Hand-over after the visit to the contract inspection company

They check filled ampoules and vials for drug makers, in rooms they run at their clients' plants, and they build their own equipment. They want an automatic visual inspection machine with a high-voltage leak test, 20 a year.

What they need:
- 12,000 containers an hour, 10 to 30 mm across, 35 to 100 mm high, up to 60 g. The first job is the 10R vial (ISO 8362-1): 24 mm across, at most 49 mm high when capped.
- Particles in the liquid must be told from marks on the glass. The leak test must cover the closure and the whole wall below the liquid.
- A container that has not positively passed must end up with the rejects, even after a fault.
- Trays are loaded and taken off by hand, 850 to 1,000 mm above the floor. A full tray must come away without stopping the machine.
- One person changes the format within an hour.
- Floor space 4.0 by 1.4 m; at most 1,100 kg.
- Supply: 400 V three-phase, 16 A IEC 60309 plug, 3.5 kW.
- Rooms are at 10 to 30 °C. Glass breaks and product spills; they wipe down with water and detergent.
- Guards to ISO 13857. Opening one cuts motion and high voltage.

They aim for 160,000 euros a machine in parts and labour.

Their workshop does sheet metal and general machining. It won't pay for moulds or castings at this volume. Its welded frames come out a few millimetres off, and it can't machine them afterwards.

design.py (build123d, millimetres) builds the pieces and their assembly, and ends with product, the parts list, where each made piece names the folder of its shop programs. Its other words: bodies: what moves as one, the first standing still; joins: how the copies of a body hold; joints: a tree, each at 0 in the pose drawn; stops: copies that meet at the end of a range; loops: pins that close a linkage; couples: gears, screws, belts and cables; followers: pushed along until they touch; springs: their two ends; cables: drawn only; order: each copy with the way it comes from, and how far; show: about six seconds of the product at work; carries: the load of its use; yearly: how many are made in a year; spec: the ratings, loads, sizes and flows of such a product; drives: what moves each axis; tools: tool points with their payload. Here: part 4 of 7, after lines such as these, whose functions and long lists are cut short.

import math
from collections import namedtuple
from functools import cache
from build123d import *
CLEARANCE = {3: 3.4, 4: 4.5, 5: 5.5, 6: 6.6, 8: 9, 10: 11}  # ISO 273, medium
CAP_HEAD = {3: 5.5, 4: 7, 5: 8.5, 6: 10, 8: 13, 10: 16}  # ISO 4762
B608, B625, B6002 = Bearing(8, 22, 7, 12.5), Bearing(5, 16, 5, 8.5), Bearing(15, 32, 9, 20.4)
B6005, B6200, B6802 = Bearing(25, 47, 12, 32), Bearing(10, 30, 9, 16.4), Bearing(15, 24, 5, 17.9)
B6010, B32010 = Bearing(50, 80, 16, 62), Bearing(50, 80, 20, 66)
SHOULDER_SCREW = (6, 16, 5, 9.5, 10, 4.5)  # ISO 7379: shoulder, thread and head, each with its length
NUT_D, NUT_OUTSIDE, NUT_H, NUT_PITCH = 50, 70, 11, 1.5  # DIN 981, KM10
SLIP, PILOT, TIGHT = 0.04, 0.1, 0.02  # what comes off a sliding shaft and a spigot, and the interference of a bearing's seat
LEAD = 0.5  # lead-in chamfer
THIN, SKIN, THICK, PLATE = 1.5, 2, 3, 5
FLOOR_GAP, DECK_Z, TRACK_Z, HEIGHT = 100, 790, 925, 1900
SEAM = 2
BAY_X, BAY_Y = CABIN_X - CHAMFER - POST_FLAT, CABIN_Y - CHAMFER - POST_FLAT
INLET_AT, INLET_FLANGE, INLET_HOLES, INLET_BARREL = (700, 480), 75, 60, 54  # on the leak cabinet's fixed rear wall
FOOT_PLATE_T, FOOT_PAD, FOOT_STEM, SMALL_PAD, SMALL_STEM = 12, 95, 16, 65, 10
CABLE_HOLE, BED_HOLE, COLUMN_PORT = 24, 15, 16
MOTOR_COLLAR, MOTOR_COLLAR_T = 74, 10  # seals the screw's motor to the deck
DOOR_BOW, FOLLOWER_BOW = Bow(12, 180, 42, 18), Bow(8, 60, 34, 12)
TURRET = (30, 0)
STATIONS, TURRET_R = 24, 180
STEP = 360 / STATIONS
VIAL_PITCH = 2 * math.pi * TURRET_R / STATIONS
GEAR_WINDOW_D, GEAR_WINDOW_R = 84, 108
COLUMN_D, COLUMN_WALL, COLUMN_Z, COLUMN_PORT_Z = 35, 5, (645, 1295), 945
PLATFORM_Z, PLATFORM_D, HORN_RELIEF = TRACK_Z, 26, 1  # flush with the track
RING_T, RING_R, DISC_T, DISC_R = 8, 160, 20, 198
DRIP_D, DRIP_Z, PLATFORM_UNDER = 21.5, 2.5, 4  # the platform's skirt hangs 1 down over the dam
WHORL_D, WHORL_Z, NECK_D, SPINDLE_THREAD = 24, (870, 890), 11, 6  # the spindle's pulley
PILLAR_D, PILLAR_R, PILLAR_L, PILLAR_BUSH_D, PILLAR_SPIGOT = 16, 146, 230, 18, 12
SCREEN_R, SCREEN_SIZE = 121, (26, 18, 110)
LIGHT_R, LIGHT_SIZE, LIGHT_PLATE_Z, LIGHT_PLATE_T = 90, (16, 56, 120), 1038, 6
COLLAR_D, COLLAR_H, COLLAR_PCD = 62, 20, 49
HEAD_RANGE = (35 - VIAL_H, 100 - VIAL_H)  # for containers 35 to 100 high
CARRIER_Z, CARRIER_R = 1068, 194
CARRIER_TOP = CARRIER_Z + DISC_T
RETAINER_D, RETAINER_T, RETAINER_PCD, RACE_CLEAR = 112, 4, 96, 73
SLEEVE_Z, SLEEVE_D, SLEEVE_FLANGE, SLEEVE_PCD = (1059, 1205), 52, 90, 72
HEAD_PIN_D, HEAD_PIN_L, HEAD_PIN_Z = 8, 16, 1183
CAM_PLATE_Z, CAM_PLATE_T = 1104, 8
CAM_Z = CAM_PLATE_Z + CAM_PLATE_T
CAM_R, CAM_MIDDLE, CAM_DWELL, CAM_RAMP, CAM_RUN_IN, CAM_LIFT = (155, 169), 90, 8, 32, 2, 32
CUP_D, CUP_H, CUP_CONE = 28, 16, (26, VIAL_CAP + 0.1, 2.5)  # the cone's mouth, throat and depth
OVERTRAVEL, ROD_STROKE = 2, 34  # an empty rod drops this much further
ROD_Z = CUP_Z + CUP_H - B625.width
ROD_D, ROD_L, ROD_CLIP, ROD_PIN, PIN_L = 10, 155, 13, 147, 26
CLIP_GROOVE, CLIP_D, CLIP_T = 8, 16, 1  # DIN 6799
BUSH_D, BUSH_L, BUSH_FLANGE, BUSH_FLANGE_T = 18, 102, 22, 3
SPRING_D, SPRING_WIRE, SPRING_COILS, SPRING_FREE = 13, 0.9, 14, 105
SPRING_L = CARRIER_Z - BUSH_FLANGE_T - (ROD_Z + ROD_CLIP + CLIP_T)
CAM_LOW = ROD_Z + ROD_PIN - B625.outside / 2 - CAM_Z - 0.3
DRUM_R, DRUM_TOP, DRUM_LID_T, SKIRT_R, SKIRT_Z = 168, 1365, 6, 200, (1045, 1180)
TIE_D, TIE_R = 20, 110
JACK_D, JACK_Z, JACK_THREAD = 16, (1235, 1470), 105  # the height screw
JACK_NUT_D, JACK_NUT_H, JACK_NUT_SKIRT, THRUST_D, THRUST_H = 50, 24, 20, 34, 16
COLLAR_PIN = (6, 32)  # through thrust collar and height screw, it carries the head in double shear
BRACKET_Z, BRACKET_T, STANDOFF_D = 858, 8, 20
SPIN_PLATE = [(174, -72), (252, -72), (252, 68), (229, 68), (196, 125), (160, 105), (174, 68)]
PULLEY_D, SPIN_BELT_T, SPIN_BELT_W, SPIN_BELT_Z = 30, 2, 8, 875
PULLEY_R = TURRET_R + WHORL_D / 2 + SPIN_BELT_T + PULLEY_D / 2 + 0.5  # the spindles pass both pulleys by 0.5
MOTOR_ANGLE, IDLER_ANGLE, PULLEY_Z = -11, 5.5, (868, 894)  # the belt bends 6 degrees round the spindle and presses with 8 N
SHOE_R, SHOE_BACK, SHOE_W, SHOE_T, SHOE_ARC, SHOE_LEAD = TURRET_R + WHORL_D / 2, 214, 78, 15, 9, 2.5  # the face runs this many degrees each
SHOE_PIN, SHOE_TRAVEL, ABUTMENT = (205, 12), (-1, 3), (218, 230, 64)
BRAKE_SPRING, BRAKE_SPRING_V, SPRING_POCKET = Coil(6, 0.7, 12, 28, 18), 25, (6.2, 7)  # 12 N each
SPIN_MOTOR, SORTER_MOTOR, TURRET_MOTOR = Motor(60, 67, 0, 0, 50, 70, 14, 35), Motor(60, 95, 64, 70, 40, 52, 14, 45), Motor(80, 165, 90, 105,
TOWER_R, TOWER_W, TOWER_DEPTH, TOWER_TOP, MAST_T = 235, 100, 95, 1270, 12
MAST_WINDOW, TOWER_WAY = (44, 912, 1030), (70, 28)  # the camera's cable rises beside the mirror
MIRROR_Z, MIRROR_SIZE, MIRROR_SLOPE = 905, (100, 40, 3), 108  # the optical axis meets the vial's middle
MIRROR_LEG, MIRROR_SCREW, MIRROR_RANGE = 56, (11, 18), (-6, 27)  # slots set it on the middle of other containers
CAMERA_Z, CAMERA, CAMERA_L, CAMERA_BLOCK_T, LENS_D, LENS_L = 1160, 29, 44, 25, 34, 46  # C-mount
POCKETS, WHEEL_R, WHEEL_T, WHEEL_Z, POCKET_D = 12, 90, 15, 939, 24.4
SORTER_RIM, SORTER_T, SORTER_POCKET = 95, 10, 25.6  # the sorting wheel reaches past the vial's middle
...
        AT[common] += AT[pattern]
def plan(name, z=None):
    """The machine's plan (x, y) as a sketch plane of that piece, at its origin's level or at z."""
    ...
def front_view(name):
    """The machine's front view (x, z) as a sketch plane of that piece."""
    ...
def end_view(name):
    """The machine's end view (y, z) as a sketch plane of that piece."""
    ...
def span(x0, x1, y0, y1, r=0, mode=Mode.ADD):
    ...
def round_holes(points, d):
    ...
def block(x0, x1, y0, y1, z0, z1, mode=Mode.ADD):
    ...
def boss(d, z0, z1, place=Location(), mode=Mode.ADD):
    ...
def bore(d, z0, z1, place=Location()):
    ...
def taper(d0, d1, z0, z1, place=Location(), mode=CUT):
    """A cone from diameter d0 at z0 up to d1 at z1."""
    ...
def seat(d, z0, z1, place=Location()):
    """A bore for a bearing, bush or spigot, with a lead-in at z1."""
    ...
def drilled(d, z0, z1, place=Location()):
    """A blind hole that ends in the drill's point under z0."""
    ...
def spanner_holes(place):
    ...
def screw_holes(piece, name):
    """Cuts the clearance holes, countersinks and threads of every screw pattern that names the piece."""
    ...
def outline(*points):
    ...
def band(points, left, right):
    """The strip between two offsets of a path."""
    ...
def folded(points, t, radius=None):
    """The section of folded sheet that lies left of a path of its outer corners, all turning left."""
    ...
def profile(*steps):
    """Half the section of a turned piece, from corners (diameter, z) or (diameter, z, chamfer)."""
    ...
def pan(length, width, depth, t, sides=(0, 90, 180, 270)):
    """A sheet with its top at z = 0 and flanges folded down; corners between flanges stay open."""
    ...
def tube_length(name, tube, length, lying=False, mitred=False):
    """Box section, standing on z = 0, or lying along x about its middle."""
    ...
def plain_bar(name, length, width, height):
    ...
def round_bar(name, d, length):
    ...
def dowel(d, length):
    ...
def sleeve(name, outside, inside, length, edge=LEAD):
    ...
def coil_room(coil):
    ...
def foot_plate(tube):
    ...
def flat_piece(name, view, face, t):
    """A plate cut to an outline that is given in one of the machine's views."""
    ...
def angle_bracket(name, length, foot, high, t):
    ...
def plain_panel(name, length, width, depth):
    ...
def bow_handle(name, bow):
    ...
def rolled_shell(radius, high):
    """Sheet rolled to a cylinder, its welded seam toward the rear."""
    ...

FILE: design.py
def make_platform():
    """Screwed on the spindle, it clamps the inner rings. Spills drip from its skirt outside the dam, and leave by the drain."""
    with BuildPart() as piece:
        revolve(profile((SPINDLE_THREAD, 0), (NECK_D, 0), (NECK_D, PLATFORM_UNDER), (DRIP_D, PLATFORM_UNDER), (DRIP_D, DRIP_Z), (PLATFORM_D, DRIP_Z), (PLATFORM_D, RING_T, LEAD),
                        (SPINDLE_THREAD, RING_T)), Axis.Z)
        spanner_holes(Pos(0, 0, RING_T))
    return piece.part


def make_light_screen():
    return angle_bracket("Light screen", *SCREEN_SIZE, THIN)


def make_light_collar():
    return sleeve("Light collar", COLLAR_D, COLUMN_D + 0.1, COLLAR_H)


def make_light_plate():
    with BuildPart() as piece:
        with BuildSketch():
            Circle(LIGHT_R + 12)
            Circle(COLUMN_D / 2 + 0.5, mode=CUT)
        extrude(amount=LIGHT_PLATE_T)
        screw_holes(piece, "Light plate")
    return piece.part


def make_upper_disc():
    with BuildPart() as piece:
        boss(2 * CARRIER_R, 0, DISC_T)
        seat(B6010.outside, DISC_T - B6010.width, DISC_T)
        bore(RACE_CLEAR, 0, DISC_T)
        with PolarLocations(TURRET_R, STATIONS):
            seat(BUSH_D, 0, DISC_T)
        with PolarLocations(GEAR_WINDOW_R - 6, 6, STEP / 2 + 30):
            bore(GEAR_WINDOW_D - 12, 0, DISC_T)
        with PolarLocations(PILLAR_R, len(AT["Drive pillar"]), STEP / 2):
            seat(PILLAR_SPIGOT, 0, DISC_T)
        screw_holes(piece, "Upper disc")
    return piece.part


def make_drive_pillar():
    """Its spigot stands in a reamed hole of the upper disc."""
    spigot, top = PILLAR_SPIGOT - SLIP / 2, PILLAR_L + DISC_T - 1
    with BuildPart() as piece:
        revolve(profile((0, 0), (PILLAR_D, 0, 1), (PILLAR_D, PILLAR_L), (spigot, PILLAR_L), (spigot, top, LEAD), (0, top)), Axis.Z)
        screw_holes(piece, "Drive pillar")
    return piece.part


def make_rod_bush():
    """A long dry bush, pressed in until its barb clears the disc; the slot keeps the roller square to the cam and stops the rod at both ends."""
    guide = ROD_D + 0.2  # the press fit closes it by 0.08
    with BuildPart() as piece:
        revolve(profile((guide, -BUSH_FLANGE_T), (BUSH_FLANGE, -BUSH_FLANGE_T), (BUSH_FLANGE, 0), (BUSH_D + 0.08, 0), (BUSH_D + 0.08, DISC_T), (BUSH_D + 0.5, DISC_T),
                        (BUSH_D + 0.5, DISC_T + 0.5), (BUSH_D - 0.5, DISC_T + 3), (BUSH_D - 0.5, BUSH_L, LEAD), (guide, BUSH_L)), Axis.Z)
        with BuildSketch(Plane.YZ):
            with Locations((0, ROD_Z + ROD_PIN + ROD_STROKE / 2 - CARRIER_Z)):
                SlotOverall(ROD_STROKE + B625.bore, B625.bore + 0.2, rotation=90)
        extrude(amount=BUSH_D, both=True, mode=CUT)
    return piece.part


def make_rod():
    with BuildPart() as piece:
        revolve(profile((0, B625.width), (CLIP_GROOVE, B625.width), (CLIP_GROOVE, B625.width + 1), (ROD_D, B625.width + 2), (ROD_D, ROD_CLIP),
                        (CLIP_GROOVE, ROD_CLIP), (CLIP_GROOVE, ROD_CLIP + CLIP_T + 0.05), (ROD_D, ROD_CLIP + CLIP_T + 0.05), (ROD_D, ROD_L, 1), (0, ROD_L)), Axis.Z)
        bore(B625.bore, -ROD_D, ROD_D, at(0, 0, ROD_PIN, RIGHT))
        screw_holes(piece, "Rod")
    return piece.part


def make_cup():
    """A format part, which comes off with its bearing by one screw. The cone leads a crimp cap on to its floor, and itself seats flip-off caps up to 24."""
    (mouth, throat, deep), floor, race = CUP_CONE, CUP_H - B625.width, B625.outside - TIGHT
    with BuildPart() as piece:
        revolve(profile((mouth, 0), (CUP_D, 0), (CUP_D, CUP_H, 2), (race, CUP_H, 0.3), (race, floor), (13, floor), (13, deep), (throat, deep)), Axis.Z)
    return piece.part


def make_rod_spring(lift=0):
    """The room that the coil takes: 0.23 N a mm, 8 N on a vial and 15 N on the cam."""
    return sleeve("Rod spring", SPRING_D, SPRING_D - 2 * SPRING_WIRE, SPRING_L - lift, 0)


def make_bearing_retainer():
    return sleeve("Bearing retainer", RETAINER_D, RACE_CLEAR, RETAINER_T, 0)


def make_head_sleeve():
    nut, shoulder, face, top = (z - SLEEVE_Z[0] for z in (CARRIER_TOP - B6010.width, CARRIER_TOP, CAM_PLATE_Z, SLEEVE_Z[1]))
    core, guide = NUT_D - 2.4, COLUMN_D + 0.08
    with BuildPart() as piece:
        revolve(profile((guide, 0, 1), (NUT_D, 0, 1.2), (NUT_D, nut - 2), (core, nut - 2), (core, nut + 2), (B6010.bore, nut + 2), (B6010.bore, shoulder), (B6010.split - 4, shoulder),
                        (B6010.split - 4, face - 10), (SLEEVE_FLANGE, face - 10, LEAD), (SLEEVE_FLANGE, face, LEAD), (SLEEVE_D - PILOT, face), (SLEEVE_D - PILOT, top, 1), (guide, top)), Axis.Z)
        with BuildSketch(Plane.YZ):
            with Locations((0, HEAD_PIN_Z - middle(HEAD_RANGE) - SLEEVE_Z[0])):
                SlotOverall(size(HEAD_RANGE) + HEAD_PIN_D, HEAD_PIN_D + 0.1, rotation=90)
        extrude(amount=SLEEVE_D, mode=CUT)
        screw_holes(piece, "Head sleeve")
    return piece.part


def make_cam_plate():
    with BuildPart() as piece:
        with BuildSketch():
            add(outline(*((*polar(TIE_R + 45, a), 30) for a in (180, 240, 300, 0)), *((*polar(CAM_R[1] + 1, CAM_MIDDLE + k * 14), 10) for k in range(-3, 4))))
        extrude(amount=CAM_PLATE_T)
        seat(SLEEVE_D, 0, CAM_PLATE_T)
        screw_holes(piece, "Cam plate")
    return piece.part


def make_lift_cam():
    half = CAM_DWELL + CAM_RAMP + CAM_RUN_IN
    top = CAM_LOW + CAM_LIFT + 2
    with BuildPart() as piece:
        with BuildSketch(Plane.XZ.rotated((0, 0, CAM_MIDDLE - half))):
            span(*CAM_R, 0, top)
        revolve(axis=Axis.Z, revolution_arc=2 * half)
        for angle in range(CAM_MIDDLE - half - 2, CAM_MIDDLE + half + 3, 2):
            with BuildSketch(Plane.XZ.rotated((0, 0, angle))):
                span(CAM_R[0] - 2, CAM_R[1] + 2, cam_height(angle), top + 2)
        loft(mode=CUT)
        screw_holes(piece, "Lift cam")
    return piece.part


def make_drum_pillar():
    return round_bar("Drum pillar", TIE_D, DRUM_LID_Z - CAM_Z)


def make_drum_skirt():
    return rolled_shell(SKIRT_R, size(SKIRT_Z) - SKIN)


def make_drum_shoulder():
    return sleeve("Drum shoulder", 2 * SKIRT_R, 2 * (DRUM_R - 10), SKIN, 0)


def make_drum_shell():
    return rolled_shell(DRUM_R, DRUM_LID_Z - SKIRT_Z[1])


def make_drum_lid():
    return sleeve("Drum lid", 2 * DRUM_R, JACK_D + 0.5, DRUM_LID_T, 0)


def make_height_nut():
    with BuildPart() as piece:
        revolve(profile((COLUMN_D + 0.1, -JACK_NUT_SKIRT, LEAD), (JACK_NUT_D, -JACK_NUT_SKIRT, LEAD), (JACK_NUT_D, JACK_NUT_H, 2), (JACK_D, JACK_NUT_H), (JACK_D, 0), (COLUMN_D + 0.1, 0)), Axis.Z)
        screw_holes(piece, "Height nut")
    return piece.part


def cross_pinned(name, blank):
    with BuildPart() as piece:
        add(blank)
        bore(COLLAR_PIN[0], -THRUST_D, 2 * THRUST_D, AT[name][0].inverse() * AT["Collar pin"][0])
    return piece.part


def make_height_screw():
    return cross_pinned("Height screw", dowel(JACK_D, size(JACK_Z)))


def make_thrust_collar():
    return cross_pinned("Thrust collar", sleeve("Thrust collar", THRUST_D, JACK_D, THRUST_H))


# ---------------------------------------------------------------- spin units and camera towers


def make_spin_plate():
    with BuildPart() as piece:
        with BuildSketch():
            add(outline(*((u - PULLEY_R, v, 8) for u, v in SPIN_PLATE)))
            round_holes([(MOTOR_AT[0] - PULLEY_R, MOTOR_AT[1])], SPIN_MOTOR.pilot + PILOT)
            round_holes([AT["Spin plate"][0].inverse() * place for place in AT["Shoe screw"][:2]], SHOULDER_SCREW[2])
        extrude(amount=BRACKET_T)
        screw_holes(piece, "Spin plate")
    return piece.part


def make_standoff():
    return sleeve("Standoff", STANDOFF_D, CLEARANCE[8], BRACKET_Z - DECK_Z, 0)


def make_spin_pulley():
    low, high, rim = SPIN_BELT_Z - PULLEY_Z[0] - 0.5, SPIN_BELT_Z - PULLEY_Z[0] + SPIN_BELT_W + 0.5, PULLEY_D + 3
    with BuildPart() as piece:
        revolve(profile((SPIN_MOTOR.shaft, 0, LEAD), (rim, 0, LEAD), (rim, low), (PULLEY_D, low), (PULLEY_D, high), (rim, high), (rim, size(PULLEY_Z), LEAD), (SPIN_MOTOR.shaft, size(PULLEY_Z))), Axis.Z)
        screw_holes(piece, "Spin pulley")
    return piece.part


def make_idler_post():
    shoulder = IDLER_Z - BRACKET_TOP
    top = shoulder + B6200.width - 0.3
    with BuildPart() as piece:
        revolve(profile((CLEARANCE[5], 0), (15, 0), (15, shoulder), (B6200.bore + TIGHT / 2, shoulder), (B6200.bore + TIGHT / 2, top, 0.3), (CLEARANCE[5], top)), Axis.Z)
    return piece.part


def spring_pockets(x, way):
    for s in BOTH:
        drilled(SPRING_POCKET[0], -SPRING_POCKET[1], 0, at(x, s * BRAKE_SPRING_V, SHOE_T / 2, way))


def make_brake_shoe():
    """Fabric laminate that floats on two shoulder screws; the springs follow its wear. It stops a vial from 3000 rpm in 0.08 s. The whorl then rolls along it, and stands when the turret does."""
    axis, half = (-SHOE_BACK, 0), SHOE_W / 2
    toe = math.sqrt((SHOE_R + SHOE_LEAD) ** 2 - half ** 2) - SHOE_BACK
    with BuildPart() as piece:
        with BuildSketch():
            with BuildLine():
                face = CenterArc(axis, SHOE_R, -SHOE_ARC, 2 * SHOE_ARC)
                Polyline(face @ 1, (toe, half), (0, half), (0, -half), (toe, -half), face @ 0)
            make_face()
            with Locations(*((SHOE_PIN[0] - SHOE_BACK - middle(SHOE_TRAVEL), s * SHOE_PIN[1]) for s in BOTH)):
                SlotOverall(size(SHOE_TRAVEL) + SHOULDER_SCREW[0], SHOULDER_SCREW[0] + 0.1, mode=CUT)
        extrude(amount=SHOE_T)
        spring_pockets(0, RIGHT)
    return piece.part


def make_brake_abutment():
    with BuildPart() as piece:
        add(plain_bar("Brake abutment", size(ABUTMENT), ABUTMENT[2], SHOE_T))
        spring_pockets(-size(ABUTMENT) / 2, LEFT)
    return piece.part


def make_brake_spring():
    return coil_room(BRAKE_SPRING)


def make_camera_mast():
    half = TOWER_W / 2 - SKIN - 0.5
    with BuildPart() as piece:
        with BuildSketch(Plane.YZ):
            span(-half, half, 0, TOWER_TOP - SKIN - DECK_Z)
            span(-MAST_WINDOW[0] / 2, MAST_WINDOW[0] / 2, MAST_WINDOW[1] - DECK_Z, MAST_WINDOW[2] - DECK_Z, 6, CUT)
        extrude(amount=MAST_T)
        screw_holes(piece, "Camera mast")
    return piece.part


def make_tower_cover():
    half = TOWER_W / 2
    with BuildPart() as piece:
        extrude(folded([(0, -half), (TOWER_DEPTH, -half), (TOWER_DEPTH, half), (0, half)], SKIN), TOWER_TOP - SKIN - DECK_Z)
    return piece.part


def make_tower_cap():
    with BuildPart() as piece:
        extrude(outline((0, -TOWER_W / 2), (TOWER_DEPTH, -TOWER_W / 2, 2 * SKIN), (TOWER_DEPTH, TOWER_W / 2, 2 * SKIN), (0, TOWER_W / 2)), SKIN)
        screw_holes(piece, "Tower cap")
    return piece.part


def make_camera_block():
    return plain_bar("Camera block", 30, CAMERA_L, CAMERA_BLOCK_T)


def make_mirror_bracket():
    with BuildPart() as piece:
        extrude(Plane.XZ * folded([polar(MIRROR_SLOPE, 45), (0, 0), (0, -MIRROR_LEG)], SKIN), MIRROR_SIZE[1] / 2, both=True)
        with BuildSketch(Plane.YZ), Locations(*((s * MIRROR_SCREW[0], -MIRROR_SCREW[1] - middle(MIRROR_RANGE)) for s in BOTH)):
            SlotCenterToCenter(size(MIRROR_RANGE), CLEARANCE[4], rotation=90)
        extrude(amount=SKIN, mode=CUT)
    return piece.part


# ---------------------------------------------------------------- track, guides and screw

BEVEL_CLEAR = (BEVEL_X - BEVEL_BOX / 2 - 6, BEVEL_X + BEVEL_BOX / 2 + 12, SCREW_Y - BEVEL_BOX / 2 - 2)
HORN_Y = SCREW_Y - CORE_JOURNAL / 2 - 0.5
Step = namedtuple("Step", "centre radius top")
UNDER_EXIT, UNDER_SORTER = (Step(centre, rim + 2 * WHEEL_GAP, z - WHEEL_GAP) for centre, rim, z in ((EXIT_WHEEL, WHEEL_R, WHEEL_Z), (SORTER, SORTER_RIM, SORTER_Z)))
UNDER_ELECTRODE = Step((LEAK_STATIONS[1], ELECTRODE_Y[1]), ROD_BAY[0] / 2, ROD_BAY[1])
UNDER_NOSE = Step((NOSE_AT[0] + 6, NOSE_AT[1] - 6), B625.outside, NOSE_EAR)
NOTCH_R = 6


def step_down(name, step):
    bore(2 * step.radius, step.top, GUIDE_TOP, AT[name][0].inverse() * Pos(*step.centre))


def notch(name, step):
    with BuildSketch(plan(name, step.top)) as sketch, Locations(step.centre):
        RectangleRounded(2 * step.radius, 2 * step.radius, NOTCH_R)
    extrude(sketch.sketch, GUIDE_T, mode=CUT)


def make_cabin_track():
    (left, right, clear), (front, rear), low = BEVEL_CLEAR, TRACK_SIDES, WHEEL_Y - 65
    with BuildPart() as piece:
        with BuildSketch(plan("Cabin track")):
            add(outline((TRACK_START, low), (INFEED_WHEEL[0] - 40, low), (INFEED_WHEEL[0], low - 35), (EXIT_WHEEL[0], low - 35), (EXIT_WHEEL[0] + 115, front), (INSULATED_X[0] - TRACK_GAP, front),
                        (INSULATED_X[0] - TRACK_GAP, rear), (right, rear), (right, clear), (left, clear), (left, TRACK_Y + 36, 5), (TRACK_START, TRACK_Y + 36)))
            round_holes([TURRET], 2 * (DISC_R + 1))
            round_holes([INFEED_WHEEL, EXIT_WHEEL], HUB_D + 4)
        extrude(amount=TRACK_T)
        screw_holes(piece, "Cabin track")
    return piece.part


LANES_FRONT, LANES_REAR, LANES_START = SCREEN_Y + SCREEN_T + 2, HOOD_BACK - 22, TAILSTOCK_X + TAILSTOCK_T + 10


def make_leak_track():
    start, rear, step = INSULATED_X[1] + TRACK_GAP, TRACK_SIDES[1], BEAM_STEP + 1
    with BuildPart() as piece:
        with BuildSketch(plan("Leak track")):
            add(outline((start, LANES_FRONT, 10), (step, LANES_FRONT), (step, LEAK_Y[0]), (TRACK_END, LEAK_Y[0]), (TRACK_END, LEAK_Y[1]),
                        (step, LEAK_Y[1]), (step, LANES_REAR), (LANES_START, LANES_REAR, 5), (LANES_START, rear), (start, rear)))
            round_holes([SORTER], HUB_D + 4)
            for place, angle, hand in zip(EJECTORS, EJECT_ANGLES, (1, -1)):
                sweep_points = [polar(LEVER_R, angle + hand * (swing - 90 - EJECT_SWING / 2), tuple(place.position)) for swing in (-EJECT_BACK, 0, EJECT_SWING)]
                SlotArc(Edge.make_three_point_arc(*sweep_points[::hand]), EJECT_SLOT, mode=CUT)
            with Locations(*each(MOUTHS, Pos(CHANNEL_R + SKIN / 2, 0))):
                RectangleRounded(TRACK_T, GATE_W + 0.6, 1, mode=CUT)
        extrude(amount=TRACK_T)
        screw_holes(piece, "Leak track")
    return piece.part


def make_transfer_lip():
    """Welded flush to the track, it reaches over the belt's curve to 10 mm from its crown, and clears it by 0.8."""
    return plain_bar("Transfer lip", *TRANSFER_LIP, THIN)


def make_tall_track_post():
    return round_bar("Tall track post", STANDOFF_D, TRACK_UNDER - DECK_Z)


def make_short_track_post():
    return round_bar("Short track post", STANDOFF_D, TRACK_UNDER - BED_Z)


def make_entry_guide():
    """The lane's rear wall from the agitator on, and the start of the infeed wheel's channel. The roller stands on an ear at its corner."""
    start, lane, (lead, back) = AGITATOR_X + BAY_OPENING, WHEEL_Y + LANE_W / 2, LANE_LEAD
    with BuildPart() as piece:
        with BuildSketch(plan("Entry guide")):
            add(outline((start, INFEED_Y[1]), (start, lane + back, 3), (start + lead, lane, 60), (GUIDE_JOINT - 0.5, lane), (GUIDE_JOINT - 0.5, INFEED_Y[1], 8)))
            round_holes([INFEED_WHEEL], 2 * CHANNEL_R)
            round_holes([AGITATOR_AT], 2 * AGITATOR_BAY)
            fillet(vertices().sort_by_distance((*NOSE_AT, 0))[0], B625.outside / 2 + 1)
        extrude(amount=FUNNEL_T)
        notch("Entry guide", UNDER_NOSE)
        screw_holes(piece, "Entry guide")
    return piece.part


def make_centre_guide():
    """Keeps the vials in both wheels' pockets; its horns reach over the turret to where each wheel hands over, and along the screw's core to its first flight."""
    (left, right, clear), back, tip = BEVEL_CLEAR, TRACK_Y + 36, SCREW_X - 3
    with BuildPart() as piece:
        with BuildSketch(plan("Centre guide")):
            add(outline(TURRET, EXIT_WHEEL, (tip, TRACK_Y), (tip, HORN_Y, 2), (right + 2, HORN_Y, 3), (right + 2, clear, 6), (left, clear, 6), (left, back, 8), (GUIDE_JOINT, back, 3),
                        (GUIDE_JOINT, WHEEL_Y), INFEED_WHEEL))
            round_holes([INFEED_WHEEL, EXIT_WHEEL], 2 * CHANNEL_R)
            round_holes([TURRET], 2 * (RING_R - 2))
            fillet(vertices().sort_by_distance((GUIDE_JOINT, TRACK_Y, 0))[0], 3)
        extrude(amount=GUIDE_T)
        bore(2 * (DISC_R + 1), 0, HORN_RELIEF, Pos(Vector(TURRET) - INFEED_WHEEL))
        screw_holes(piece, "Centre guide")
    return piece.part


def make_guide_rail():
    with BuildPart() as piece:
        with BuildSketch():
            RectangleRounded(SORTER[0] - EXIT_WHEEL[0] + 16, GUIDE_RAIL_W, 12)
        extrude(amount=GUIDE_T)
        for step in (UNDER_EXIT, UNDER_SORTER, UNDER_ELECTRODE):
            step_down("Guide rail", step)
        screw_holes(piece, "Guide rail")
    return piece.part


def cap_plate(name, face):
    """A format part over the vials' caps, with a lead-in where they run under it."""
    with BuildPart() as piece:
        add(flat_piece(name, plan, face, CAP_RAIL_T))
        chamfer(piece.faces().sort_by(Axis.X)[0].edges().sort_by(Axis.Z)[0], CAP_RAIL_LEAD)
    return piece.part


def make_cap_rail():
    with BuildSketch() as sketch:
        span(CAP_RAIL_X[0], CAP_RAIL_X[1] - 1, *CAP_RAIL_Y)
        round_holes([(LEAK_STATIONS[0], ELECTRODE_Y[0])], ROD_BAY[0])
        span(LEAK_STATIONS[1] - CAP_RAIL_BAY[0] / 2, LEAK_STATIONS[1] + CAP_RAIL_BAY[0] / 2, HOLDER_Y, CAP_RAIL_BAY[1], NOTCH_R, CUT)
    return cap_plate("Cap rail", sketch.face())


def make_sorter_cover():
    (_, start, end), (front, rear), (near, far) = CAP_RAIL_X, CAP_RAIL_Y, (SPOUT_Y[0] + 12, SPOUT_Y[1] - 12)
    inner, hood = SORTER[0] + HUB_D / 2 + 5, BED_X[1] - 2 * HOOD_PANE_T
    face = outline((start, front), (inner, front, 12), (inner, near - 25, 8), (hood, near - 25, 8), (hood, near, 5), (end, near, 5), (end, far, 5), (hood, far, 5),
                   (hood, far + 15, 8), (LANES_START, far + 15, 8), (LANES_START, rear, 12), (start, rear))
    with BuildPart() as piece:
        add(cap_plate("Sorter cover", face))
        sensor_holes("Sorter cover", AT["Lane sensor"])
    return piece.part


def make_cap_rail_spacer():
    return sleeve("Cap rail spacer", CAP_SPACER_D, CLEARANCE[4], CAP_RAIL_Z - GUIDE_TOP, 0)


def lane_paths():
    """Two lanes leave the sorting wheel straight outward. The last leaves at a tangent and turns left onto a slant. All run out along x."""
    def reaching(start, slant, level):
        return (start[0] + (level - start[1]) / math.tan(math.radians(slant)), level, LANE_BEND), (TRACK_END + 10, level)

    swing, centre, jog = LANE_SLANT - LAST_BRANCH + 90, polar(WHEEL_R + LAST_BRANCH_R, LAST_BRANCH, SORTER), polar(WHEEL_R + 55, EJECT_ANGLES[1], SORTER)
    corners = [(*polar(LAST_BRANCH_R / math.cos(math.radians(swing / 4)), LAST_BRANCH + 180 + k * swing / 4, centre), LAST_BRANCH_R) for k in (1, 3)]
    return [[polar(WHEEL_R, EJECT_ANGLES[0], SORTER), *reaching(SORTER, EJECT_ANGLES[0], LANE_Y[0])],
            [polar(WHEEL_R, EJECT_ANGLES[1], SORTER), (*jog, LANE_BEND), *reaching(jog, LANE_SLANT, LANE_Y[1])],
            [polar(WHEEL_R, LAST_BRANCH, SORTER), *corners, *reaching(corners[1], LANE_SLANT, LANE_Y[2])]]

def lane_guide(name):
    """One of the four plates that the lanes and the wheel's channel leave standing. The rear one has a horn that turns the vials from the screw into the wheel; the stripper's finger lies under it."""
    channel, tip, neck, (back, corner, home) = CHANNEL_R + 0.2, SORTER[0] + 3, SCREW_Y - TAILSTOCK_W / 2 - 1, MOUTH_RAMP
    bend = polar(WHEEL_R + LAST_BRANCH_R, LAST_BRANCH, SORTER)
    with BuildSketch() as sketch:
        if name == "Stripper guide":
            add(outline(polar(WHEEL_R, LAST_BRANCH - 1, SORTER), polar(WHEEL_R - 24, LAST_BRANCH - 1, SORTER), (SORTER[0] + 30, WHEEL_Y - 50, 10), (SORTER[0] + 30, LANES_FRONT, 10),
                        (TRACK_END, LANES_FRONT, 3), (TRACK_END, LANE_Y[2]), (bend[0] + LAST_BRANCH_R, LANE_Y[2]), bend))
        else:
            add(outline(SORTER, polar(WHEEL_R + LAST_BRANCH_R, LAST_BRANCH - 30, SORTER), (TRACK_END, LANES_FRONT), (TRACK_END, LANES_REAR + 8, 3), (BEAM_STEP + 1, LANES_REAR + 8, 3),
                        (BEAM_STEP + 1, LANES_REAR, 5), (LANES_START, LANES_REAR, 8), (LANES_START, neck, 5), (TAILSTOCK_X - 2, neck, 5), (TAILSTOCK_X - 12, HORN_Y, 8), (tip, HORN_Y, 2), (tip, TRACK_Y)))
            round_holes([SORTER], 2 * channel)
            for angle in EJECT_ANGLES:
                add(outline(SORTER, polar(channel + back, angle - corner, SORTER), polar(channel, angle - home, SORTER)), mode=CUT)
        for path in lane_paths():
            add(band(path, LANE_W / 2, LANE_W / 2), mode=CUT)
        tips = [polar(WHEEL_R - LANE_W / 2, LAST_BRANCH, SORTER)] if name == "Stripper guide" else [polar(LANE_W / 2, a + s * 90, polar(channel, a, SORTER)) for a in EJECT_ANGLES for s in BOTH]
        fillet([sketch.vertices().sort_by_distance((*spot, 0))[0] for spot in tips], 3)
    with BuildPart() as piece:
        add(flat_piece(name, plan, next(face for face in sketch.faces() if face.is_inside((*LANE_GUIDES[name], 0))), GUIDE_T))
        if name == "Stripper guide":
            step_down(name, UNDER_SORTER)
    return piece.part


def make_rear_lane_guide():
    return lane_guide("Rear lane guide")


def make_rear_lane_island():
    return lane_guide("Rear lane island")


def make_front_lane_island():
    return lane_guide("Front lane island")


def make_stripper_guide():
    return lane_guide("Stripper guide")


def make_lane_wall():
    return angle_bracket("Lane wall", SPOUT_L, 27, SPOUT_Z[0] - GUIDE_TOP, SKIN)


def make_ejector_lever():
    length, width, high = LEVER
    with BuildPart() as piece:
        block(-width / 2, length - width / 2, -width / 2, width / 2, 0, high)
        bore(SPIN_MOTOR.shaft, 0, high)
        bore(EJECT_PIN[0], 0, high, Pos(LEVER_R, 0))
        screw_holes(piece, "Ejector lever")
    return piece.part


def make_lane_gate():
    """Its two prongs stand either side of the ejector's pin."""
    with BuildPart() as piece:
        add(angle_bracket("Lane gate", GATE_W, GATE_FOOT, size(GATE_Z), SKIN))
        block(-GATE_SLOT[0] / 2, GATE_SLOT[0] / 2, 0, GATE_SLOT[1], 0, size(GATE_Z), CUT)
    return piece.part


def make_motor_collar():
    """Bonded to the deck's skin, it grips the motor all round."""
    with BuildPart() as piece:
        with BuildSketch():
            RectangleRounded(MOTOR_COLLAR, MOTOR_COLLAR, 14)
            RectangleRounded(SPIN_MOTOR.square - 1, SPIN_MOTOR.square - 1, 6.5, mode=CUT)
        extrude(amount=MOTOR_COLLAR_T)
    return piece.part


CORE_SHOULDERS = (SCREW_X - CORE_X[0], SORTER[0] - CORE_X[0])

def make_screw_core():
    """An insulator from end to end, since it passes both leak stations. It is as thick as the flights' root allows, against sag and whirling."""
    (start, end), body, journal, length = CORE_SHOULDERS, CORE_D - SLIP, CORE_JOURNAL - SLIP, size(CORE_X)
    with BuildPart() as piece:
        revolve(profile((0, 0), (journal, 0, LEAD), (journal, start), (body, start, LEAD), (body, end, LEAD), (journal, end), (journal, length, LEAD), (0, length)), Axis.Z)
        fillet([piece.edges().sort_by_distance((0, 0, z))[0] for z in CORE_SHOULDERS], CORE_FILLET)
        for pin in AT["Core pin"] + AT["Segment pin"]:
            bore(CLOCK_PIN[0], -CORE_D, CORE_D, at(0, 0, pin.position.X - CORE_X[0], REAR))
    return piece.part


def screw_flight(d, length):
    """A left-hand groove, one vial to a lead: its face rubs the vials downward."""
    root, deep = SCREW_ROOT / 2, (d - SCREW_ROOT) / 2 + 1
    mouth = GROOVE_FLAT / 2 + deep / math.tan(math.radians(GROOVE_ANGLE))
    with BuildPart() as groove:
        with BuildLine():
            Helix(VIAL_PITCH, VIAL_PITCH, root, lefthand=True)
        with BuildSketch(Plane.XZ):
            Polygon((root, -GROOVE_FLAT / 2), (root + deep, -mouth), (root + deep, mouth), (root, GROOVE_FLAT / 2), align=None)
        sweep(is_frenet=True)
    with BuildPart() as piece:
        boss(d, 0, length, turn(45))
        for k in range(-1, round(length / VIAL_PITCH) + 1):
            add(Pos(0, 0, k * VIAL_PITCH) * groove.part, mode=CUT)
        seat(CORE_D, 0, length)
        taper(CORE_D + 2 * LEAD, CORE_D, 0, LEAD)
        bore(CLOCK_PIN[0] - 0.1, 0, d, CLOCK_HOLE)
    return piece.part


def make_screw_segment():
    return screw_flight(SCREW_D, SEGMENT_L - SEGMENT_GAP)


def make_screw_end():
    return screw_flight(SCREW_END_D, VIAL_PITCH)


def make_segment_pin():
    return round_bar("Segment pin", *CLOCK_PIN)


def make_tailstock():
    with BuildPart() as piece:
        half, (toe, high), sole = TAILSTOCK_W / 2, TAILSTOCK_FOOT, BED_Z - SCREW_Z
        extrude(outline((-half, sole), (toe, sole), (toe, sole + high), (half, sole + high, 4.5), (half, half, 12), (-half, half, 12)), TAILSTOCK_T)
        seat(B6802.outside - TIGHT, -B6802.width - 2, 0, at(0, 0, 0, DOWN))
        bore(B6802.outside - 4, 0, TAILSTOCK_T)
        screw_holes(piece, "Tailstock")
    return piece.part


# ---------------------------------------------------------------- leak module

LEAK_LEG_L = size(LEAK_Z) - FOOT_PLATE_T
LEAK_SKIN_H, REAR_SEAM = size(LEAK_Z) - 1, LEAK_LEG_X[1] - LEAK_LEG.w / 2


def make_inner_leak_leg():
    return tube_length("Inner leak leg", LEAK_LEG, LEAK_LEG_L)


def make_outer_leak_leg():
    return tube_length("Outer leak leg", LEAK_LEG, LEAK_LEG_L)


def make_leak_foot_plate():
    return foot_plate(LEAK_LEG)


def make_long_leak_rail():
    return tube_length("Long leak rail", LEAK_RAIL, size(LEAK_LEG_X) - LEAK_LEG.w, lying=True)


def make_cross_leak_rail():
    return tube_length("Cross leak rail", LEAK_RAIL, size(LEAK_LEG_Y) - LEAK_LEG.h, lying=True)


def make_cover_lug():
    with BuildPart() as piece:
        extrude(outline((0, -LUG[1] / 2), (LUG[0], -LUG[1] / 2, 8), (LUG[0], LUG[1] / 2, 8), (0, LUG[1] / 2)), LUG_T)
        bore(SCREWS["Cover fastener"].d, 0, LUG_T, Pos((size(LEAK_LEG_X) - LEAK_LEG.w - size(COVER_X)) / 2 + COVER_LOCK, 0))
    return piece.part


def make_leak_shelf():
    return plain_bar("Leak shelf", size(LEAK_LEG_X) - LEAK_LEG.w - 10, size(LEAK_Y) - 70, PLATE)


def make_leak_front_skin():
    """Front and end wall in one, with a return on the rear leg."""
    length, width = size(LEAK_X), size(LEAK_Y)
    with BuildPart() as piece:
        extrude(folded([(0, 0), (length, 0), (length, width), (REAR_SEAM - LEAK_X[0], width)], SKIN), LEAK_SKIN_H)
        with BuildSketch(front_view("Leak front skin")):
            span(LEAK_X[0] - 2 * SEAM, COVER_X[1] + SEAM, LEAK_Z[0] - 2 * SEAM, COVER_Z[1] + SEAM, 2)
            with Locations(SERVICE_STOP):
                Circle((STOP_THREAD + 0.5) / 2)
        extrude(amount=-SKIN, mode=CUT)
        screw_holes(piece, "Leak front skin")
    return piece.part


def make_leak_leg_skin():
    with BuildSketch() as sketch:
        span(LEAK_X[0], COVER_X[0] - SEAM, LEAK_Z[0], COVER_Z[1], 1)
    return flat_piece("Leak leg skin", front_view, sketch.face(), SKIN)


def make_leak_plinth():
    with BuildSketch() as sketch:
        span(*COVER_X, LEAK_Z[0], COVER_Z[0] - SEAM, 1)
    return flat_piece("Leak plinth", front_view, sketch.face(), SKIN)


def make_leak_rear_skin():
    with BuildPart() as piece:
        with BuildSketch(front_view("Leak rear skin")):
            span(LEAK_X[0], REAR_SEAM - 1, LEAK_Z[0], LEAK_Z[0] + LEAK_SKIN_H, 2)
            round_holes([(BLOWER_AT[0], DUCT_Z)], DUCT_D + 2)
            round_holes([INLET_AT], INLET_BARREL + 1)
            round_holes(LEAK_STOPS, STOP_THREAD + 0.5)
        extrude(amount=SKIN)
        screw_holes(piece, "Leak rear skin")
    return piece.part


def make_leak_cover():
    return plain_panel("Leak cover", size(COVER_X), size(COVER_Z), COVER_DEPTH)


def make_detection_board():
    with BuildPart() as piece:
        with BuildSketch():
            Rectangle(*BOARD[:2])
            with GridLocations(*BOARD_HOLES, 2, 2):
                Circle(1.6, mode=CUT)
        extrude(amount=BOARD[2])
    return piece.part


def make_leak_cross_bar():
    half = size(LEAK_Y) / 2 - BEAM_T
    with BuildPart() as piece:
        add(plain_bar("Leak cross bar", CROSS_BAR[0], 2 * half, CROSS_BAR[1]))
        for end in BOTH:
            for s in BOTH:
                drilled(BEAM_PIN[0], -BEAM_T, 0, at(s * BEAM_PINS / 2, end * half, CROSS_BAR[1] / 2, (0, end, 0)))
    return piece.part


def make_beam():
    end, ledge = BEAM_END - STRAP[0] / 2 - 1, TRACK_UNDER - PLATE
    face = outline((LEAK_X[0], LEAK_Z[1]), (BEAM_END, LEAK_Z[1]), (BEAM_END, ledge), (end, ledge), (end, TRACK_UNDER), (BEAM_STEP, TRACK_UNDER), (BEAM_STEP, BED_UNDER), (LEAK_X[0], BED_UNDER))
    with BuildPart() as piece:
        add(flat_piece("Beam", front_view, face, BEAM_T))
        for pin in AT["Beam pin"][:4]:
            bore(BEAM_PIN[0], 0, BEAM_PIN[1], AT["Beam"][0].inverse() * pin)
    return piece.part


def make_table_bracket():
    end, ledge = BEAM_END + STRAP[0] / 2 + 1, TRACK_UNDER - PLATE
    face = outline((BEAM_END, LEAK_Z[1]), (BEAM_END + 18, LEAK_Z[1]), (BRACKET_END + 50, TABLE_TOP - TABLE_EDGE), (BRACKET_END + 50, TRACK_UNDER), (end, TRACK_UNDER), (end, ledge), (BEAM_END, ledge))
    return flat_piece("Table bracket", front_view, face, BEAM_T)


def make_table_strap():
    return plain_bar("Table strap", *STRAP, PLATE)


def make_beam_end_plate():
    with BuildPart() as piece:
        half = size(LEAK_Y) / 2 - BEAM_T
        block(-half, half, 0, TRACK_UNDER - PLATE - 1 - LEAK_Z[1], 0, CROSS_BAR[1])
        for y in TRAY_Y:
            bore(BED_HOLE, 0, CROSS_BAR[1], Pos(y - LEAK_MID, TRAY_WAY_Z - LEAK_Z[1]))
        screw_holes(piece, "Beam end plate")
    return piece.part


def make_leak_bed():
    inside = BAY_Y - 6
    with BuildPart() as piece:
        with BuildSketch(plan("Leak bed")):
            add(outline((BED_X[0], LEAK_Y[0]), (BED_X[1], LEAK_Y[0]), (BED_X[1], LEAK_Y[1]), (LEAK_X[0] + 2, LEAK_Y[1]), (LEAK_X[0] + 2, inside, 8), (BED_X[0], inside, 8)))
            round_holes([SORTER], SORTER_MOTOR.pilot)
            round_holes([BLOWER_AT], DUCT_D)
            round_holes(EJECTORS, SPIN_MOTOR.pilot + PILOT)
            round_holes(each(MOUTHS, Pos(SOLENOID_R, 0)), CLEARANCE[PLUNGER_D])
            round_holes([tuple(place.position)[:2] for place in AT["Bed grommet"]], BED_HOLE)
            round_holes([OZONE_SENSOR_AT, FLOW_SWITCH_AT], SENSOR_THREAD)
            round_holes([GLAND_AT], GLAND_THREAD)
            round_holes([tuple(pin.position)[:2] for pin in AT["Dock pin"][6:]], DOCK_PIN[0] + PILOT)
        extrude(amount=BED_T)
        screw_holes(piece, "Leak bed")
    return piece.part


def sensor_holes(name, sensors):
    for sensor in sensors:
        bore(SENSOR_THREAD, -CROSS_BAR[1], TRACK_T, AT[name][0].inverse() * sensor)


def make_table():
    with BuildPart() as piece:
        pan(size(TABLE_X), size(TABLE_Y), TABLE_EDGE, SKIN, sides=(0, 90, 270))
        sensor_holes("Table", AT["Tray sensor"])
        screw_holes(piece, "Table")
    return piece.part


def make_tray_bar():
    with BuildPart() as piece:
        add(plain_bar("Tray bar", CROSS_BAR[0], size(LEAK_Y) - 3 * BEAM_T, CROSS_BAR[1]))
        sensor_holes("Tray bar", AT["Tray sensor"])
    return piece.part


def make_tray():
    half, length, low, (wide, high), (gap, back) = TRAY_W / 2, size(TRAY_X), TRAY_H - TRAY_NOSE, TRAY_LIP, LIP_RELIEF
    with BuildPart() as piece:
        extrude(Plane.YZ * folded([(-half, TRAY_H), (-half, 0), (half, 0), (half, TRAY_H)], SKIN), length)
        for end, radius in ((0, TRAY_HEEL), (-1, TRAY_NOSE)):
            fillet(piece.edges().filter_by(Axis.Y).filter_by_position(Axis.Z, low, TRAY_H).group_by(Axis.X)[end], radius)
        block(length - back, length, -wide / 2 - gap, wide / 2 + gap, 0, SKIN, CUT)
        extrude(Plane.XZ * folded([(length - back, 0), (length, 0), (length, high)], SKIN), wide / 2, both=True)
        block(SLIDE_X - SLIDE_SLOT / 2, SLIDE_X + SLIDE_SLOT / 2, -half, half, TRAY_H - SLIDE_EAR, TRAY_H, CUT)
        sensor_holes("Tray", AT["Tray sensor"][:1])
        for s in BOTH:
            bore(CAP_HEAD[SCREWS["Tray peg"].d] + 0.5, 0, SKIN, Pos(TRAY_PEG[0] - TRAY_X[0], s * TRAY_PEG[1]))
    return piece.part


def make_tray_slide():
    """Its ears hang in the tray's slots, and its blade ends 1 over the floor."""
    with BuildPart() as piece:
        with BuildSketch():
            span(-TRAY_W / 2 + 0.2, TRAY_W / 2 - 0.2, 0, SLIDE_EAR, 1)
            span(-SLIDE_W / 2, SLIDE_W / 2, SLIDE_EAR + SKIN + 1 - TRAY_H, SLIDE_EAR, 5)
        extrude(amount=SKIN / 2, both=True)
    return piece.part


def make_tray_divider():
    face = outline((TRAY_X[0], TABLE_TOP), (DIVIDER_END, TABLE_TOP), (DIVIDER_END, DIVIDER_TOP, 6), (TRAY_X[0], DIVIDER_TOP, 6))
    return flat_piece("Tray divider", front_view, face, DIVIDER_T)


def make_tray_follower():
    """The vials push it along the tray, and it keeps them upright."""
    length, width, high = FOLLOWER
    with BuildPart() as piece:
        extrude(Plane.XZ * folded([(length / 2, 0), (length / 2, high), (-length / 2, high), (-length / 2, 0)], SKIN), width / 2, both=True)
        with Locations((SLIDE_STOWED[0], 0, high - SKIN)):
            Box(SLIDE_SLOT, SLIDE_STOWED[1], SKIN, align=BASE, mode=CUT)
        with GridLocations(0, 2 * TRAY_PEG[1], 1, 2):
            Box(length, *PEG_NOTCH, align=BASE, mode=CUT)
        screw_holes(piece, "Tray follower")
    return piece.part


def make_follower_handle():
    return bow_handle("Follower handle", FOLLOWER_BOW)


def make_holder_base():
    high = HOLDER_Z[0] - BED_Z
    with BuildPart() as piece:
        add(plain_bar("Holder base", *HOLDER_BASE, high))
        for s in BOTH:
            bore(CLEARANCE[EARTHING_SPRING.d], 0, high, Pos(s * size(LEAK_STATIONS) / 2, ARM_SCREW_Y - HOLDER_Y))
    return piece.part


def make_earthing_spring():
    return coil_room(EARTHING_SPRING)


def make_electrode_holder():
    high, (wide, low, top), level = size(HOLDER_Z), HOLDER_WINDOW, ARM_Z + middle(HEAD_RANGE) - HOLDER_Z[0]
    with BuildPart() as piece:
        Box(HOLDER, HOLDER, high, align=BASE)
        with BuildSketch(Plane(at(0, HOLDER / 2, level, REAR))):
            SlotOverall(size(HEAD_RANGE) + ARM_D, ARM_D + 0.2, rotation=90)
        extrude(amount=-HOLDER_POCKET, mode=CUT)
        with BuildSketch(Plane(at(0, -HOLDER / 2, 0, FRONT))):
            span(-wide / 2, wide / 2, low - HOLDER_Z[0], top - HOLDER_Z[0], 5)
        extrude(amount=HOLDER_POCKET - HOLDER - 1, mode=CUT)
        bore(ARM_SCREW_D + 0.2, 0, high, Pos(0, ARM_SCREW_Y - HOLDER_Y))
        screw_holes(piece, "Electrode holder")
    return piece.part


ARM_THREADS = [(ARM_SCREW_D, ARM_SCREW_Y), (ELECTRODE_D, ELECTRODE_Y[0])]
ARM_SLOT_AT = ELECTRODE_Y[1] + middle(ROD_SHIFT) - ARM_START


def make_electrode_arm():
    with BuildPart() as piece:
        revolve(profile((0, 0), (ARM_D, 0, 1), (ARM_D, ARM_L, 2), (0, ARM_L)), Axis.Z)
        for k in range(SHEDS):
            start = SHED_START + k * (SHED_T + SHED_GAP)
            if k:
                bore(SHED_D, start - SHED_GAP, start)
                boss(SHED_CORE, start - SHED_GAP, start)
            boss(SHED_D, start, start + SHED_T)
        block(-ARM_D, ARM_D, NUT_FLAT_H, ARM_D, ARM_L - NUT_FLAT_L, ARM_L, CUT)
        for d, y in ARM_THREADS:
            bore(d, -ARM_D, ARM_D, at(0, 0, y - ARM_START, REAR))
        with BuildSketch(Plane.XZ), Locations((0, ARM_SLOT_AT)):
            SlotCenterToCenter(size(ROD_SHIFT), ROD_SLOT, rotation=90)
        extrude(amount=ARM_D, both=True, mode=CUT)
        with BuildSketch(Plane.XZ.offset(NUT_POCKET_FLOOR)), Locations((0, ARM_SLOT_AT)):
            RectangleRounded(NUT_POCKET[0], NUT_POCKET[1] + size(ROD_SHIFT), NUT_POCKET[2])
        extrude(amount=ARM_D, mode=CUT)
    return piece.part


ARM_SCREW_L = STAR_Z + 20 - HOLDER_Z[0]


def make_arm_screw():
    return dowel(ARM_SCREW_D, ARM_SCREW_L)


def make_inspection_electrode():
    return dowel(ELECTRODE_D, ELECTRODE_L)


def make_electrode_sleeve():
    return sleeve("Electrode sleeve", ROD_SLEEVE_D, ELECTRODE_D, size(ROD_SLEEVE_Z), 0)


# The grooves along the electrode bed as side, level and depth; the last clears the screw
BED_CUTS = [*((s, BED_FIN + k * (BED_FIN + BED_GROOVE[0]), BED_GROOVE[1]) for s in BOTH for k in range(BED_GROOVES)), (1, TRACK_Z - BED_Z - BED_GROOVE[0], SCREW_RELIEF)]


def make_electrode_bed():
    """The track through both stations, in one piece. The detection electrodes are pressed in from below, so that no bare metal lies near a rod and its current has no way but through the vial."""
    high, along, across = TRACK_Z - BED_Z, size(ELECTRODE_BED_X) / 2, ELECTRODE_BED_W / 2
    with BuildPart() as piece:
        Box(2 * along, 2 * across, high, align=BASE)
        for side, level, deep in BED_CUTS:
            block(-along, along, side * (across - deep), side * across, level, level + BED_GROOVE[0], CUT)
        for s in BOTH:
            block(s * (along - TRACK_LAP), s * along, -across, across, high - TRACK_T, high, CUT)
        for x in LEAK_STATIONS:
            seat(BUTTON_D, BUTTON_SKIN - high, 0, at(x - middle(ELECTRODE_BED_X), 0, 0, DOWN))
        screw_holes(piece, "Electrode bed")
    return piece.part


def make_detection_electrode():
    """Tapped through, so that the air escapes as it is pressed in."""
    thread_d, outside = SCREWS["Electrode screw"].d, BUTTON_D + BUTTON_TIGHT
    with BuildPart() as piece:
        revolve(profile((thread_d, 0), (outside, 0, LEAD), (outside, BUTTON_H, 1), (thread_d, BUTTON_H)), Axis.Z)
    return piece.part


def make_insulating_screen():
    face = outline((SCREEN_X[0], BED_Z), (SCREEN_X[1], BED_Z), (SCREEN_X[1], SCREEN_TOP - 20, 6), (SCREEN_X[1] - 70, SCREEN_TOP, 20), (SCREEN_X[0], SCREEN_TOP, 6))
    return flat_piece("Insulating screen", front_view, face, SCREEN_T)


def make_sensor_plate():
    with BuildSketch() as sketch:
        span(*SENSOR_PLATE, 4)
    with BuildPart() as piece:
        add(flat_piece("Sensor plate", front_view, sketch.face(), BRACKET_T))
        with Locations((0, SENSOR_DROP)), GridLocations(*SENSOR_HOLES, 2, 2):
            Hole(SCREWS["Sensor plate screw"].d / 2)
    return piece.part


def make_ozone_duct():
    return sleeve("Ozone duct", DUCT_D, DUCT_D - 2 * SKIN, size(DUCT_Y), 0)


# ---------------------------------------------------------------- hood


def make_hood_post():
    return plain_bar("Hood post", HOOD_BAR, HOOD_BAR, HOOD_UNDER - BED_Z)


def make_hood_rail():
    return plain_bar("Hood rail", size(BED_X), HOOD_BAR, HOOD_BAR)


def make_hood_stay():
    return plain_bar("Hood stay", HOOD_STAY, HOOD_STAY, STAY_SCREW_Y[1] + 20 - LEAK_Y[0] - HOOD_BAR)


def make_hood_filler():  # closes the gap between the lid and the cabin's post
    return plain_bar("Hood filler", *HOOD_FILLER, HOOD_TOP - BED_Z)


def make_lid_handle():
    return bow_handle("Lid handle", FOLLOWER_BOW)


def make_hood_front_pane():
    with BuildPart() as piece:
        with BuildSketch():
            span(1, size(BED_X) - 2 * HOOD_BAR - 1, 1, HOOD_UNDER - BED_Z - 1, 2)
        extrude(amount=HOOD_PANE_T)
        screw_holes(piece, "Hood front pane")
    return piece.part


def make_hood_end_pane():
    front, low, high = LEAK_Y[0] + HOOD_BAR + 1, GUIDE_TOP + 2, TRACK_Z + 110
    face = outline((front, BED_Z), (LANES_FRONT - 2, BED_Z), (LANES_FRONT - 2, low, 1), (SPOUT_Y[0] + 8, low), (SPOUT_Y[0] + 8, high, 8), (SPOUT_Y[1] - 8, high, 8), (SPOUT_Y[1] - 8, low),
                   (LANES_REAR + 2, low, 1), (LANES_REAR + 2, BED_Z), (HOOD_BACK, BED_Z), (HOOD_BACK, HOOD_TOP, HOOD_R), (front, HOOD_TOP))
    return flat_piece("Hood end pane", end_view, face, HOOD_PANE_T)


def make_lane_cover():
    half, high = size(SPOUT_Y) / 2, size(SPOUT_Z)
    with BuildPart() as piece:
        extrude(folded([(half, 0), (half, high), (-half, high), (-half, 0)], HOOD_PANE_T, SPOUT_R), SPOUT_L)
    return piece.part


def make_lane_cover_end():
    half, high = size(SPOUT_Y) / 2, size(SPOUT_Z)
    with BuildPart() as piece:
        with BuildSketch():
            add(outline((half, 0), (half, high, SPOUT_R + HOOD_PANE_T), (-half, high, SPOUT_R + HOOD_PANE_T), (-half, 0)))
            span(LANE_Y[2] - LEAK_MID, LANE_Y[0] - LEAK_MID, GUIDE_TOP + SEAM - SPOUT_Z[0], 1)  # bars a hand between the lanes
            for y in LANE_Y:
                span(y - LEAK_MID - GATEWAY[0] / 2, y - LEAK_MID + GATEWAY[0] / 2, -high, GATEWAY[1] - SPOUT_Z[0], 4, CUT)
        extrude(amount=HOOD_PANE_T)
        screw_holes(piece, "Lane cover end")
    return piece.part


def gateway(name, wide, lanes, t):
    """A format plate with an opening over each lane that passes the container, but not a hand."""
    centre = AT[name][0].position.Y
    with BuildPart() as piece:
        with BuildSketch(end_view(name)):
            span(centre - wide / 2, centre + wide / 2, GUIDE_TOP + SEAM, GATE_PLATE[1], 2)
            for y in lanes:
                span(y - FORMAT_GATE[0] / 2, y + FORMAT_GATE[0] / 2, TRACK_Z, FORMAT_GATE[1], 3, CUT)
        extrude(amount=t)
        screw_holes(piece, name)
    return piece.part


def make_outfeed_gateway():
    return gateway("Outfeed gateway", size(SPOUT_Y) - 2 * HOOD_PANE_T - SEAM, LANE_Y, HOOD_PANE_T)


def make_hood_lid():
    back = HOOD_BACK - LID_PIVOT[0]
    with BuildPart() as piece:
        extrude(folded([(back, BED_Z - HOOD_TOP), (back, 0), (3, 0)], HOOD_PANE_T, HOOD_R - HOOD_PANE_T), size(LID_X))
        screw_holes(piece, "Hood lid")
    return piece.part


# ---------------------------------------------------------------- infeed


def make_infeed_base():
    with BuildPart() as piece:
        with BuildSketch(plan("Infeed base")):
            span(*INFEED_FRAME_X, INFEED_Y[0] + SKIN, INFEED_Y[1] - SKIN, 5)
            round_holes(AT["Small levelling foot"], SMALL_STEM)
        extrude(amount=INFEED_BASE_T)
    return piece.part


def make_infeed_leg():
    return tube_length("Infeed leg", INFEED_TUBE, INFEED_TOP - INFEED_TUBE.h - FLOOR_GAP - INFEED_BASE_T)


def make_long_infeed_rail():
    return tube_length("Long infeed rail", INFEED_TUBE, size(INFEED_FRAME_X), lying=True)


def make_cross_infeed_rail():
    return tube_length("Cross infeed rail", INFEED_TUBE, size(INFEED_LEG_Y) - INFEED_TUBE.w, lying=True)


def make_infeed_front_skin():
    with BuildPart() as piece:
        extrude(folded([(0, size(INFEED_Y) - SKIN - 0.5), (0, 0), (size(INFEED_X), 0)], SKIN), INFEED_TOP - FLOOR_GAP - 1)
        screw_holes(piece, "Infeed front skin")
    return piece.part


def make_infeed_rear_skin():
    with BuildPart() as piece:
        with BuildSketch():
            span(0, size(INFEED_X), 0, INFEED_TOP - FLOOR_GAP - 1, 2)
            round_holes([(STAND_WAY[0] - INFEED_X[0], STAND_WAY[1] - FLOOR_GAP)], CABLE_HOLE)
        extrude(amount=SKIN)
        screw_holes(piece, "Infeed rear skin")
    return piece.part


def make_frame_spacer():
    return sleeve("Frame spacer", STANDOFF_D, CLEARANCE[6], SPACER_L, 0)


def make_screen_stand():
    with BuildPart() as piece:
        add(tube_length("Screen stand", INFEED_TUBE, size(STAND_Z)))
        bore(STAND_PORT, 0, INFEED_TUBE.w, at(0, 0, PANEL_PC_Z - STAND_Z[0], REAR))
    return piece.part


def make_conveyor_tie_bar():
    with BuildPart() as piece:
        add(plain_bar("Conveyor tie bar", CROSS_BAR[0], CONVEYOR_W, CROSS_BAR[1]))
        for pin in AT["Dock pin"][4:6]:
            drilled(DOCK_PIN[0] + PILOT, -1, DOCK_PIN[1], AT["Conveyor tie bar"][-1].inverse() * pin)
    return piece.part


def make_conveyor_side():
    with BuildPart() as piece:
        with BuildSketch(front_view("Conveyor side")):
            add(outline((INFEED_X[0], INFEED_TOP, 2), (SIDE_NOTCH[0], INFEED_TOP, 2), (*SIDE_NOTCH, 8), (SIDE_END, SIDE_NOTCH[1], 2), (SIDE_END, SIDE_TOP, 2), (INFEED_X[0], SIDE_TOP, 2)))
            span(*TRAY_DOOR, TRACK_Z, GUIDE_TOP, 2, CUT)
            with Locations(*((x, ROLLER_Z) for x in ROLLER_X)):
                SlotOverall(30, 23, mode=CUT)
        extrude(amount=SIDE_T)
        screw_holes(piece, "Conveyor side")
    return piece.part
